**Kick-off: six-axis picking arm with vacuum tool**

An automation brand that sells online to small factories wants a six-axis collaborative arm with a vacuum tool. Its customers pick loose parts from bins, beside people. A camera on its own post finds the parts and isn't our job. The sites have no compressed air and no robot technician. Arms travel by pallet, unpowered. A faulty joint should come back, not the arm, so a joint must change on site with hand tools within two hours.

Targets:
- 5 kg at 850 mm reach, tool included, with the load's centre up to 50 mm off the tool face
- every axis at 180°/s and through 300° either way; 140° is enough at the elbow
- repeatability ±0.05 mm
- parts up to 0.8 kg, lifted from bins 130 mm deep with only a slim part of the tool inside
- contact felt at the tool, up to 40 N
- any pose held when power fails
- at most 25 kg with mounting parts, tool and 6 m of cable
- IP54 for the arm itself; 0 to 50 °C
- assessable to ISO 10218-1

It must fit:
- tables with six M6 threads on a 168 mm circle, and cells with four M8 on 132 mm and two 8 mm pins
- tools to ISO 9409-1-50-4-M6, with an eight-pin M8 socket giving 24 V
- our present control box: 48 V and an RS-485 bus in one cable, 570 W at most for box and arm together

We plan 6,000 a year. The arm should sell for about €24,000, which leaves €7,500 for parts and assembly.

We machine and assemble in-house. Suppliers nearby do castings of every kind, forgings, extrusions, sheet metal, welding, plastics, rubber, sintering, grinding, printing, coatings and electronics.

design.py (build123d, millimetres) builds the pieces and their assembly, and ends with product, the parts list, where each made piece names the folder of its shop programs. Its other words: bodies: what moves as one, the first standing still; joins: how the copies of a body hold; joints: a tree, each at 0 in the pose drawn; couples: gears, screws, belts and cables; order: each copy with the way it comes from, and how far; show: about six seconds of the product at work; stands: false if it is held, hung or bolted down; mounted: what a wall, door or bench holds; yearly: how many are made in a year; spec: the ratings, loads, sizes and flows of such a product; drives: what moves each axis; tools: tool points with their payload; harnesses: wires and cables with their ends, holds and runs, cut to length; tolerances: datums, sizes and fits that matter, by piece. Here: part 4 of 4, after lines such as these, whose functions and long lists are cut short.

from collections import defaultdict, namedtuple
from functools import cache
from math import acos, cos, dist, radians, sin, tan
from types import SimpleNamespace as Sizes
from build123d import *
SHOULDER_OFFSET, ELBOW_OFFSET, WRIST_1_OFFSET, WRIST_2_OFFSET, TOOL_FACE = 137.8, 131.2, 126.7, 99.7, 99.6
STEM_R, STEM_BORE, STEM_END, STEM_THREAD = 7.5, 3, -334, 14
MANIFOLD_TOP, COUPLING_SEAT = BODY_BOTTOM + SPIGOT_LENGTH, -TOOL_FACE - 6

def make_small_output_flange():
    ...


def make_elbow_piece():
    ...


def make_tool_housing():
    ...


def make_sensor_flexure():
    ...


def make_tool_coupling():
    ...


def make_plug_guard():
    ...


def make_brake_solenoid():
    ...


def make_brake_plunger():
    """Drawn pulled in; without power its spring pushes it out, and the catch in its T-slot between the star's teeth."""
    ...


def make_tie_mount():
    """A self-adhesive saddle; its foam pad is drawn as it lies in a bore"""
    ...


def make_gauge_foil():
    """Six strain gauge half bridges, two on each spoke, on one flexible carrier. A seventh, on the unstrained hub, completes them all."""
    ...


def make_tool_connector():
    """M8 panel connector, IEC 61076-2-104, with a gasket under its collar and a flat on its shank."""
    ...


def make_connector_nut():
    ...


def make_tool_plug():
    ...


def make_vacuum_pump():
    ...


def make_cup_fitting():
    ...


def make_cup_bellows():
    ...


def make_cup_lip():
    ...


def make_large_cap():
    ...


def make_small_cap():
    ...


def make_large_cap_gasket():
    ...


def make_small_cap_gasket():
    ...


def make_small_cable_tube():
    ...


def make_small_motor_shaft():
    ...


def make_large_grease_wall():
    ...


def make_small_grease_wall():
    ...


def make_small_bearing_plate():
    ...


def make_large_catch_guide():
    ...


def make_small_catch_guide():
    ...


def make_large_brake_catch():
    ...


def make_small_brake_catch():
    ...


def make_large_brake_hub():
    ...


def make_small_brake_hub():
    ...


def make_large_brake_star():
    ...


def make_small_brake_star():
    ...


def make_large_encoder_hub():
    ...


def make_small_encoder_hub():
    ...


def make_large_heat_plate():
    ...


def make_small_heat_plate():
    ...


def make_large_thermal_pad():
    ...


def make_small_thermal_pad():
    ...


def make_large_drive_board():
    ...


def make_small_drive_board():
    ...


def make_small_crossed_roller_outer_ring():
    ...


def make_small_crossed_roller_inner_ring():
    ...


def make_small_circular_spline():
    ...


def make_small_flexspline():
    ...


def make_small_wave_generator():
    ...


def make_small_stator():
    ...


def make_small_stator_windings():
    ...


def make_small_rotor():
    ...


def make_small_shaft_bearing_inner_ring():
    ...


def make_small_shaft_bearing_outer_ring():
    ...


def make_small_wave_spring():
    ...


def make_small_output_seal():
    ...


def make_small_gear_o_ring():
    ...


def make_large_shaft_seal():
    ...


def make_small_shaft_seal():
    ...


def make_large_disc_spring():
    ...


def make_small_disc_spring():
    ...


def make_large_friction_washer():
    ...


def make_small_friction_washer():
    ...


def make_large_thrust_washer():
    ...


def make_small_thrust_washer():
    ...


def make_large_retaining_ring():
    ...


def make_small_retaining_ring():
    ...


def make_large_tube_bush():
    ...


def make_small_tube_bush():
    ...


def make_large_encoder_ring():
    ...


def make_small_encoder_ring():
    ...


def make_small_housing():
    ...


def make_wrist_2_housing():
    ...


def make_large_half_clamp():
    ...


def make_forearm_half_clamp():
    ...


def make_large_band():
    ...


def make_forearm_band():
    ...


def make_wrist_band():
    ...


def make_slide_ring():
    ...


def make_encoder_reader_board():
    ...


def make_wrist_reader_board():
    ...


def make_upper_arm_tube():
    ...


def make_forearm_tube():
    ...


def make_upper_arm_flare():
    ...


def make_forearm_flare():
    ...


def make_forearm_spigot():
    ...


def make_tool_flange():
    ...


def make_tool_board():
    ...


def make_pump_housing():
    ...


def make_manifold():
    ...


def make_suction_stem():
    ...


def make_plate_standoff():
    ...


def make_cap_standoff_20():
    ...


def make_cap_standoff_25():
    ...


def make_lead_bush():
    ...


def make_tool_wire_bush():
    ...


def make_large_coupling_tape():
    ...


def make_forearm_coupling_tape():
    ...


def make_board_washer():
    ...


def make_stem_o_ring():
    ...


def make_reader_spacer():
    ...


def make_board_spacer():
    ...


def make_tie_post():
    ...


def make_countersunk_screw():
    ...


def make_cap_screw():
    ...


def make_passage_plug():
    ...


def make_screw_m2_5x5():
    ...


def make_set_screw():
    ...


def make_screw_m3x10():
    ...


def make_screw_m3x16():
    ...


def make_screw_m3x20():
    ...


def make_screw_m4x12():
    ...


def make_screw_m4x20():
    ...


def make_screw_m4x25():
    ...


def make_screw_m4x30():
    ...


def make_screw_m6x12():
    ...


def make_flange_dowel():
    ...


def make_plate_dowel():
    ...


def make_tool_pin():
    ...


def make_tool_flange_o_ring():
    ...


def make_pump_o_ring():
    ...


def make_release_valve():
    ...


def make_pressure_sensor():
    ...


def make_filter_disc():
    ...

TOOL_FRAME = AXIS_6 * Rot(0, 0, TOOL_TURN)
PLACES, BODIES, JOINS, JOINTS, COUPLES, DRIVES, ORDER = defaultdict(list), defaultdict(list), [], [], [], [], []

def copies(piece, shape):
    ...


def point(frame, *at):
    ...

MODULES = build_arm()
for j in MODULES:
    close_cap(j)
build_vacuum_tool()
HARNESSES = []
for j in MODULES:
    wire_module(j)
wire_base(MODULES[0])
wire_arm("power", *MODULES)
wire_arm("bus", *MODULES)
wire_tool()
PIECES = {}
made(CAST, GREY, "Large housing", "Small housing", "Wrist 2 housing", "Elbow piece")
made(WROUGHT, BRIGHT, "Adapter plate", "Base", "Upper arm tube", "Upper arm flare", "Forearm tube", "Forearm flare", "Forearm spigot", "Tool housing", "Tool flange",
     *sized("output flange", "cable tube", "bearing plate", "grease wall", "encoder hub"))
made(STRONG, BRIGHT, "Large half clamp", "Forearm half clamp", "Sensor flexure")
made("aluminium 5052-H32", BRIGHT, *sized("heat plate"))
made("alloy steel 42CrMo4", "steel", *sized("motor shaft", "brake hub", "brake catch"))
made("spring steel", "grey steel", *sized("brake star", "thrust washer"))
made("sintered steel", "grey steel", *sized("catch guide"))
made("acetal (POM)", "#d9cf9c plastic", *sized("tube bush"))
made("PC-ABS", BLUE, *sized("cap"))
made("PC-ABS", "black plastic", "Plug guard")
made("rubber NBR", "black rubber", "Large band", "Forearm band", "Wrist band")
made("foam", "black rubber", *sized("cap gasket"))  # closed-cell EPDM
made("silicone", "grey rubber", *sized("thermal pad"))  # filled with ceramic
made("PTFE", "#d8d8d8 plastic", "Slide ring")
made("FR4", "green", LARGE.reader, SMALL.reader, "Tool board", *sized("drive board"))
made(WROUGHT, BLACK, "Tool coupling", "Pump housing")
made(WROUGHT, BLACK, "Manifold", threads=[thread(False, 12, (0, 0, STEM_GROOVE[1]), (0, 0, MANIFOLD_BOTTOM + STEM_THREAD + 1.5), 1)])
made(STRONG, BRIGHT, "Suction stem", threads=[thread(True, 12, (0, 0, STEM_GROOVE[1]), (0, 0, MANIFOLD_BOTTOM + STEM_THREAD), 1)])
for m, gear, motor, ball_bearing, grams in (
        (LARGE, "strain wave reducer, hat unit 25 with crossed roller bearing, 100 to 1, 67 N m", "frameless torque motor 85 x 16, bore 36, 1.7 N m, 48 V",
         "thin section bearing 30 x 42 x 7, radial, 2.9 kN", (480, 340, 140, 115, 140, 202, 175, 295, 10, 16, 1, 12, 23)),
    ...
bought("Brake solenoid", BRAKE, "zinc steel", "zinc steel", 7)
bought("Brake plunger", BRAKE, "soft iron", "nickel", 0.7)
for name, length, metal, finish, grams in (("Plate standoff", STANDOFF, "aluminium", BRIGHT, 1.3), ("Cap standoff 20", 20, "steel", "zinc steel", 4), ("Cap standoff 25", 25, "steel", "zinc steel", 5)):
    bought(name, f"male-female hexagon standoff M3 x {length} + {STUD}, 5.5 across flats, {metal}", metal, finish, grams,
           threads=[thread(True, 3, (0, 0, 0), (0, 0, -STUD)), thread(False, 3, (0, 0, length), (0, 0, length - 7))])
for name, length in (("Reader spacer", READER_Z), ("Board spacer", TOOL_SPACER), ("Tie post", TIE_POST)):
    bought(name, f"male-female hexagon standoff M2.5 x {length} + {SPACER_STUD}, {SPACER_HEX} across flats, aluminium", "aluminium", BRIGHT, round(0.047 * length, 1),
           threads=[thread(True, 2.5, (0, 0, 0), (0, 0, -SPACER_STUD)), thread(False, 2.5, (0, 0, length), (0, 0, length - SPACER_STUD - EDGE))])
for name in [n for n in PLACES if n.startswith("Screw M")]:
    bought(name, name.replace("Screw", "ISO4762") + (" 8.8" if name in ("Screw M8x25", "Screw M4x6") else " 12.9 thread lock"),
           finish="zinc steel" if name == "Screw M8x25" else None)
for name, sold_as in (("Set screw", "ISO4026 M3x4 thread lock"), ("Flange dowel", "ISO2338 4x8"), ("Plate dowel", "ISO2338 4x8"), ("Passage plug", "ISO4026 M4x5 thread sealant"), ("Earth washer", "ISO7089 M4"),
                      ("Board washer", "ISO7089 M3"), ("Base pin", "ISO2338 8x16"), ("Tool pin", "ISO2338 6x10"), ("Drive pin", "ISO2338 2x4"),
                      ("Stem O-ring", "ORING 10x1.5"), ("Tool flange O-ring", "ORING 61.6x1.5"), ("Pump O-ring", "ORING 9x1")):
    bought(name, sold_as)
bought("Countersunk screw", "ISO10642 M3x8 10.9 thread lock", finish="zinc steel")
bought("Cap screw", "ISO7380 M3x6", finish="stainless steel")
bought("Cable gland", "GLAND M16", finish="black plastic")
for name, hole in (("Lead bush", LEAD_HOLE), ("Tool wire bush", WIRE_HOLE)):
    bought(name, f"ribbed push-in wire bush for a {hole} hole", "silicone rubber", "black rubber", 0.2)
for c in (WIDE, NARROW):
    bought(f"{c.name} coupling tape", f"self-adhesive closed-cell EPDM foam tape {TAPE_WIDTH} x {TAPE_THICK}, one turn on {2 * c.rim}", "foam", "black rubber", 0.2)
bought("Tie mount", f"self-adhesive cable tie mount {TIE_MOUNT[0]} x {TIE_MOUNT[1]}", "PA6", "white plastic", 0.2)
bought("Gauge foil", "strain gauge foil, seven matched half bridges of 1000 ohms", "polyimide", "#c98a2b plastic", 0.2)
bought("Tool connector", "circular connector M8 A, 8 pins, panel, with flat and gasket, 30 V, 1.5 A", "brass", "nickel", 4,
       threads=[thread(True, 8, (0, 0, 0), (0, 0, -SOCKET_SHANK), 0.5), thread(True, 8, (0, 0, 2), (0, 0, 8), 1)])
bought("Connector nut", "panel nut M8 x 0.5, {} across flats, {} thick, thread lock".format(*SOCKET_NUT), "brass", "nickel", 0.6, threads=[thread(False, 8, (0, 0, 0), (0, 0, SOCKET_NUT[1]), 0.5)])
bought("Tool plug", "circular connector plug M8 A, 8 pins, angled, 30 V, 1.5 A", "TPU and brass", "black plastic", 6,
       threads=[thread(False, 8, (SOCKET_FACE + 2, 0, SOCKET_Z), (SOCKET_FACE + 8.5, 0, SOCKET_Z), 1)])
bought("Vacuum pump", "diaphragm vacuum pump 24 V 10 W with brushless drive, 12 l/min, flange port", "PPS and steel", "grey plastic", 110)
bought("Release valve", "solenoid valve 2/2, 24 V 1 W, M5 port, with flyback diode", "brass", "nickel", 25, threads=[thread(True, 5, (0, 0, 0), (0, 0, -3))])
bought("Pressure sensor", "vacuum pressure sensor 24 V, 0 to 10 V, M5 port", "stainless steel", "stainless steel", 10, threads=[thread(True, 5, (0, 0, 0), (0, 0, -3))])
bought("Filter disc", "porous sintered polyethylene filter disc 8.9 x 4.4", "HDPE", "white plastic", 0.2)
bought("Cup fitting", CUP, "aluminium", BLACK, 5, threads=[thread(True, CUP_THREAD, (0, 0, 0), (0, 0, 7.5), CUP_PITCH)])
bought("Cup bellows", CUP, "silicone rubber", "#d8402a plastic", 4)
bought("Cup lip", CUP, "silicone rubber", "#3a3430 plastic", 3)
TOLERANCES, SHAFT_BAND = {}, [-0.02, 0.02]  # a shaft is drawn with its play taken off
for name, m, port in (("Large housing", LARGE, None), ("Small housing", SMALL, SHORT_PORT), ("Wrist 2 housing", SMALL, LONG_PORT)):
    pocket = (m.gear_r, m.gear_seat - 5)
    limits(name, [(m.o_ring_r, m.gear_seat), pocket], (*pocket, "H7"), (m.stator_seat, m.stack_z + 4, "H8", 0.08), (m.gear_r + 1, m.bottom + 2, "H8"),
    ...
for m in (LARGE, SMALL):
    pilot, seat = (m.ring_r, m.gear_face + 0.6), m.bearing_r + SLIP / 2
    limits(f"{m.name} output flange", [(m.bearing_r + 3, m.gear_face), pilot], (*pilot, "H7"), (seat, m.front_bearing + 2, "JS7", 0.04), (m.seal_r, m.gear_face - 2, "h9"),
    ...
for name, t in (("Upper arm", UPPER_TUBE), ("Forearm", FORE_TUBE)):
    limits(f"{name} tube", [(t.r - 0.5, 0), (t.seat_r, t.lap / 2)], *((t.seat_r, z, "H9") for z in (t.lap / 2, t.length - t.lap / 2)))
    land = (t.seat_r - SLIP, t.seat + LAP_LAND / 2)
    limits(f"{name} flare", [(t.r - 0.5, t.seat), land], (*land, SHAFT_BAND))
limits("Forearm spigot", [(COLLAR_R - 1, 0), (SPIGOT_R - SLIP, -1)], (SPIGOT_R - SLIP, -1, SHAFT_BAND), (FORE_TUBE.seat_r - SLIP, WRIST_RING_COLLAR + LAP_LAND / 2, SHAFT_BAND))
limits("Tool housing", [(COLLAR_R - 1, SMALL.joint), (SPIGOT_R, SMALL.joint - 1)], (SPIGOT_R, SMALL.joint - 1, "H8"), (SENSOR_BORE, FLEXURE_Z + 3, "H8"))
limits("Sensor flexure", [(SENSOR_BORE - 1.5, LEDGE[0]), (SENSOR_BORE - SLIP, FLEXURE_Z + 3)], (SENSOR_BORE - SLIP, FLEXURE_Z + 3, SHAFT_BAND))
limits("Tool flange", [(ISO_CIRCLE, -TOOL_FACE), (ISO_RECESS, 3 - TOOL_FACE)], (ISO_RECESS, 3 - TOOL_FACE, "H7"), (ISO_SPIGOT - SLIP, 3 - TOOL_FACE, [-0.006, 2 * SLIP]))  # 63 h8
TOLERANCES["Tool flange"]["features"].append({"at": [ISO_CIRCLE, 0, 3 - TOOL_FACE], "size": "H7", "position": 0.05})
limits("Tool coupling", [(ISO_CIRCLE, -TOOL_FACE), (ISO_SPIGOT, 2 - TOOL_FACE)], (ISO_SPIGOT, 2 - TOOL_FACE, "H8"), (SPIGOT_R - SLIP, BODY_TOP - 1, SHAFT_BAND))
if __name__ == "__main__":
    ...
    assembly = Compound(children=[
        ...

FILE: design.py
        *copies("Large brake hub", make_large_brake_hub()),  # Large brake hub
        *copies("Large grease wall", make_large_grease_wall()),  # Large grease wall
        *copies("Large shaft seal", make_large_shaft_seal()),  # Large shaft seal
        *copies("Large friction washer", make_large_friction_washer()),  # Large friction washer
        *copies("Large thrust washer", make_large_thrust_washer()),  # Large thrust washer
        *copies("Large disc spring", make_large_disc_spring()),  # Large disc spring
        *copies("Large retaining ring", make_large_retaining_ring()),  # Large retaining ring
        *copies("Large brake star", make_large_brake_star()),  # Large brake star
        *copies("Large encoder ring", make_large_encoder_ring()),  # Large encoder ring
        *copies("Large encoder hub", make_large_encoder_hub()),  # Large encoder hub
        *copies("Lead bush", make_lead_bush()),  # Lead bush
        *copies("Brake solenoid", make_brake_solenoid()),  # Brake solenoid
        *copies("Brake plunger", make_brake_plunger()),  # Brake plunger
        *copies("Large brake catch", make_large_brake_catch()),  # Large brake catch
        *copies("Small brake catch", make_small_brake_catch()),  # Small brake catch
        *copies("Large catch guide", make_large_catch_guide()),  # Large catch guide
        *copies("Small catch guide", make_small_catch_guide()),  # Small catch guide
        *copies("Plate dowel", make_plate_dowel()),  # Plate dowel
        *copies("Screw M4x12", make_screw_m4x12()),  # Screw M4x12
        *copies("Encoder reader board", make_encoder_reader_board()),  # Encoder reader board
        *copies("Wrist reader board", make_wrist_reader_board()),  # Wrist reader board
        *copies("Set screw", make_set_screw()),  # Set screw
        *copies("Tie post", make_tie_post()),  # Tie post
        *copies("Tie mount", make_tie_mount()),  # Tie mount
        *copies("Large heat plate", make_large_heat_plate()),  # Large heat plate
        *copies("Large tube bush", make_large_tube_bush()),  # Large tube bush
        *copies("Large thermal pad", make_large_thermal_pad()),  # Large thermal pad
        *copies("Large drive board", make_large_drive_board()),  # Large drive board
        *copies("Board washer", make_board_washer()),  # Board washer
        *copies("Cap standoff 25", make_cap_standoff_25()),  # Cap standoff 25
        *copies("Cap standoff 20", make_cap_standoff_20()),  # Cap standoff 20
        *copies("Plate standoff", make_plate_standoff()),  # Plate standoff
        *copies("Screw M4x30", make_screw_m4x30()),  # Screw M4x30
        *copies("Screw M4x25", make_screw_m4x25()),  # Screw M4x25
        *copies("Screw M2.5x5", make_screw_m2_5x5()),  # Screw M2.5x5
        *copies("Reader spacer", make_reader_spacer()),  # Reader spacer
        *copies("Large coupling tape", make_large_coupling_tape()),  # Large coupling tape
        *copies("Large half clamp", make_large_half_clamp()),  # Large half clamp
        *copies("Screw M4x20", make_screw_m4x20()),  # Screw M4x20
        *copies("Large band", make_large_band()),  # Large band
        *copies("Upper arm flare", make_upper_arm_flare()),  # Upper arm flare
        *copies("Upper arm tube", make_upper_arm_tube()),  # Upper arm tube
        *copies("Elbow piece", make_elbow_piece()),  # Elbow piece
        *copies("Forearm flare", make_forearm_flare()),  # Forearm flare
        *copies("Forearm tube", make_forearm_tube()),  # Forearm tube
        *copies("Forearm spigot", make_forearm_spigot()),  # Forearm spigot
        *copies("Forearm coupling tape", make_forearm_coupling_tape()),  # Forearm coupling tape
        *copies("Forearm half clamp", make_forearm_half_clamp()),  # Forearm half clamp
        *copies("Forearm band", make_forearm_band()),  # Forearm band
        *copies("Small housing", make_small_housing()),  # Small housing
        *copies("Small stator", make_small_stator()),  # Small stator
        *copies("Small stator windings", make_small_stator_windings()),  # Small stator windings
        *copies("Small rotor", make_small_rotor()),  # Small rotor
        *copies("Small motor shaft", make_small_motor_shaft()),  # Small motor shaft
        *copies("Small shaft bearing inner ring", make_small_shaft_bearing_inner_ring()),  # Small shaft bearing inner ring
        *copies("Small shaft bearing outer ring", make_small_shaft_bearing_outer_ring()),  # Small shaft bearing outer ring
        *copies("Small bearing plate", make_small_bearing_plate()),  # Small bearing plate
        *copies("Small wave generator", make_small_wave_generator()),  # Small wave generator
        *copies("Small flexspline", make_small_flexspline()),  # Small flexspline
        *copies("Small crossed roller outer ring", make_small_crossed_roller_outer_ring()),  # Small crossed roller outer ring
        *copies("Small crossed roller inner ring", make_small_crossed_roller_inner_ring()),  # Small crossed roller inner ring

        *copies("Small circular spline", make_small_circular_spline()),  # Small circular spline
        *copies("Small gear O-ring", make_small_gear_o_ring()),  # Small gear O-ring
        *copies("Small output seal", make_small_output_seal()),  # Small output seal
        *copies("Small wave spring", make_small_wave_spring()),  # Small wave spring
        *copies("Small output flange", make_small_output_flange()),  # Small output flange
        *copies("Small cable tube", make_small_cable_tube()),  # Small cable tube
        *copies("Small brake hub", make_small_brake_hub()),  # Small brake hub
        *copies("Small grease wall", make_small_grease_wall()),  # Small grease wall
        *copies("Small shaft seal", make_small_shaft_seal()),  # Small shaft seal
        *copies("Small friction washer", make_small_friction_washer()),  # Small friction washer
        *copies("Small thrust washer", make_small_thrust_washer()),  # Small thrust washer
        *copies("Small disc spring", make_small_disc_spring()),  # Small disc spring
        *copies("Small retaining ring", make_small_retaining_ring()),  # Small retaining ring
        *copies("Small brake star", make_small_brake_star()),  # Small brake star
        *copies("Small encoder ring", make_small_encoder_ring()),  # Small encoder ring
        *copies("Small encoder hub", make_small_encoder_hub()),  # Small encoder hub
        *copies("Small heat plate", make_small_heat_plate()),  # Small heat plate
        *copies("Small tube bush", make_small_tube_bush()),  # Small tube bush
        *copies("Small thermal pad", make_small_thermal_pad()),  # Small thermal pad
        *copies("Small drive board", make_small_drive_board()),  # Small drive board
        *copies("Screw M3x20", make_screw_m3x20()),  # Screw M3x20
        *copies("Screw M3x16", make_screw_m3x16()),  # Screw M3x16
        *copies("Countersunk screw", make_countersunk_screw()),  # Countersunk screw
        *copies("Wrist band", make_wrist_band()),  # Wrist band
        *copies("Slide ring", make_slide_ring()),  # Slide ring
        *copies("Wrist 2 housing", make_wrist_2_housing()),  # Wrist 2 housing
        *copies("Tool housing", make_tool_housing()),  # Tool housing
        *copies("Sensor flexure", make_sensor_flexure()),  # Sensor flexure
        *copies("Tool flange", make_tool_flange()),  # Tool flange
        *copies("Flange dowel", make_flange_dowel()),  # Flange dowel
        *copies("Gauge foil", make_gauge_foil()),  # Gauge foil
        *copies("Tool flange O-ring", make_tool_flange_o_ring()),  # Tool flange O-ring
        *copies("Screw M3x10", make_screw_m3x10()),  # Screw M3x10
        *copies("Board spacer", make_board_spacer()),  # Board spacer
        *copies("Tool board", make_tool_board()),  # Tool board
        *copies("Tool connector", make_tool_connector()),  # Tool connector
        *copies("Connector nut", make_connector_nut()),  # Connector nut
        *copies("Large cap gasket", make_large_cap_gasket()),  # Large cap gasket
        *copies("Large cap", make_large_cap()),  # Large cap
        *copies("Cap screw", make_cap_screw()),  # Cap screw
        *copies("Small cap gasket", make_small_cap_gasket()),  # Small cap gasket
        *copies("Small cap", make_small_cap()),  # Small cap
        *copies("Tool coupling", make_tool_coupling()),  # Tool coupling
        *copies("Pump housing", make_pump_housing()),  # Pump housing
        *copies("Manifold", make_manifold()),  # Manifold
        *copies("Suction stem", make_suction_stem()),  # Suction stem
        *copies("Tool plug", make_tool_plug()),  # Tool plug
        *copies("Plug guard", make_plug_guard()),  # Plug guard
        *copies("Tool pin", make_tool_pin()),  # Tool pin
        *copies("Filter disc", make_filter_disc()),  # Filter disc
        *copies("Cup fitting", make_cup_fitting()),  # Cup fitting
        *copies("Cup bellows", make_cup_bellows()),  # Cup bellows
        *copies("Cup lip", make_cup_lip()),  # Cup lip
        *copies("Tool wire bush", make_tool_wire_bush()),  # Tool wire bush
        *copies("Screw M6x12", make_screw_m6x12()),  # Screw M6x12
        *copies("Passage plug", make_passage_plug()),  # Passage plug
        *copies("Pump O-ring", make_pump_o_ring()),  # Pump O-ring
        *copies("Vacuum pump", make_vacuum_pump()),  # Vacuum pump
        *copies("Release valve", make_release_valve()),  # Release valve
        *copies("Pressure sensor", make_pressure_sensor()),  # Pressure sensor
        *copies("Stem O-ring", make_stem_o_ring()),  # Stem O-ring
    ])

product = {
    "name": "UR5e collaborative robot arm with vacuum tool",
    "yearly": 6000,
    "pieces": PIECES,
    "bodies": BODIES,
    "joins": JOINS,
    "joints": JOINTS,
    "couples": COUPLES,
    "drives": DRIVES,
    # The arm's 5 kg count tool and work together, with their centre up to 60 off the flange; further out, the wrists' 11 N m set the limit.
    # The one cup of this tool carries 1 kg of work at full speed, with a factor of 2; with the tool level, that is 7 N m at the wrists.
    "tools": [{"on": "Tool flange-1", "at": point(TOOL_FRAME, 0, 0, -TOOL_FACE), "payload_kg": 5}],
    "order": ORDER,
    "harnesses": HARNESSES,
    "show": [{"move": {"shoulder": -9, "elbow": 5, "wrist 1": 8, "wrist 2": 18, "wrist 3": -30}, "seconds": 0.9},
             {"move": {"shoulder": 24, "elbow": 18, "wrist 1": 42, "wrist 2": 0, "wrist 3": -90}, "seconds": 1},
             {"move": {"base": 100, "wrist 2": -35, "wrist 3": 160}, "seconds": 1.6},
             {"move": {"shoulder": -28, "elbow": 43, "wrist 1": 15, "wrist 2": 0, "wrist 3": 275}, "seconds": 1.1},
             {"move": {"base": 50, "shoulder": 12, "elbow": 10, "wrist 1": 22, "wrist 3": 140}, "seconds": 1},
             {"move": {"base": 0, "shoulder": 0, "elbow": 0, "wrist 1": 0, "wrist 3": 0}, "seconds": 1}],
    "tolerances": TOLERANCES,
    "stands": False,
    "mounted": ["Adapter plate-1"],
    # 570 W is the most that arm and control box draw together; IP54 is the arm's, and the vacuum tool is vented
    "spec": {"grams": 22100, "volts": 48, "watts": 570, "ip": 54, "celsius": [0, 50],
             "flows": [{"of": "air", "bar": -0.8, "in": point(TOOL_FRAME, 0, 0, STEM_END - 10), "out": point(TOOL_FRAME, 0, 0, MANIFOLD_TOP + 4), "bore": 4}],
             "mates": [["Tool flange-1", "PCD 50"], ["Base-1", "PCD 132"]]},
}
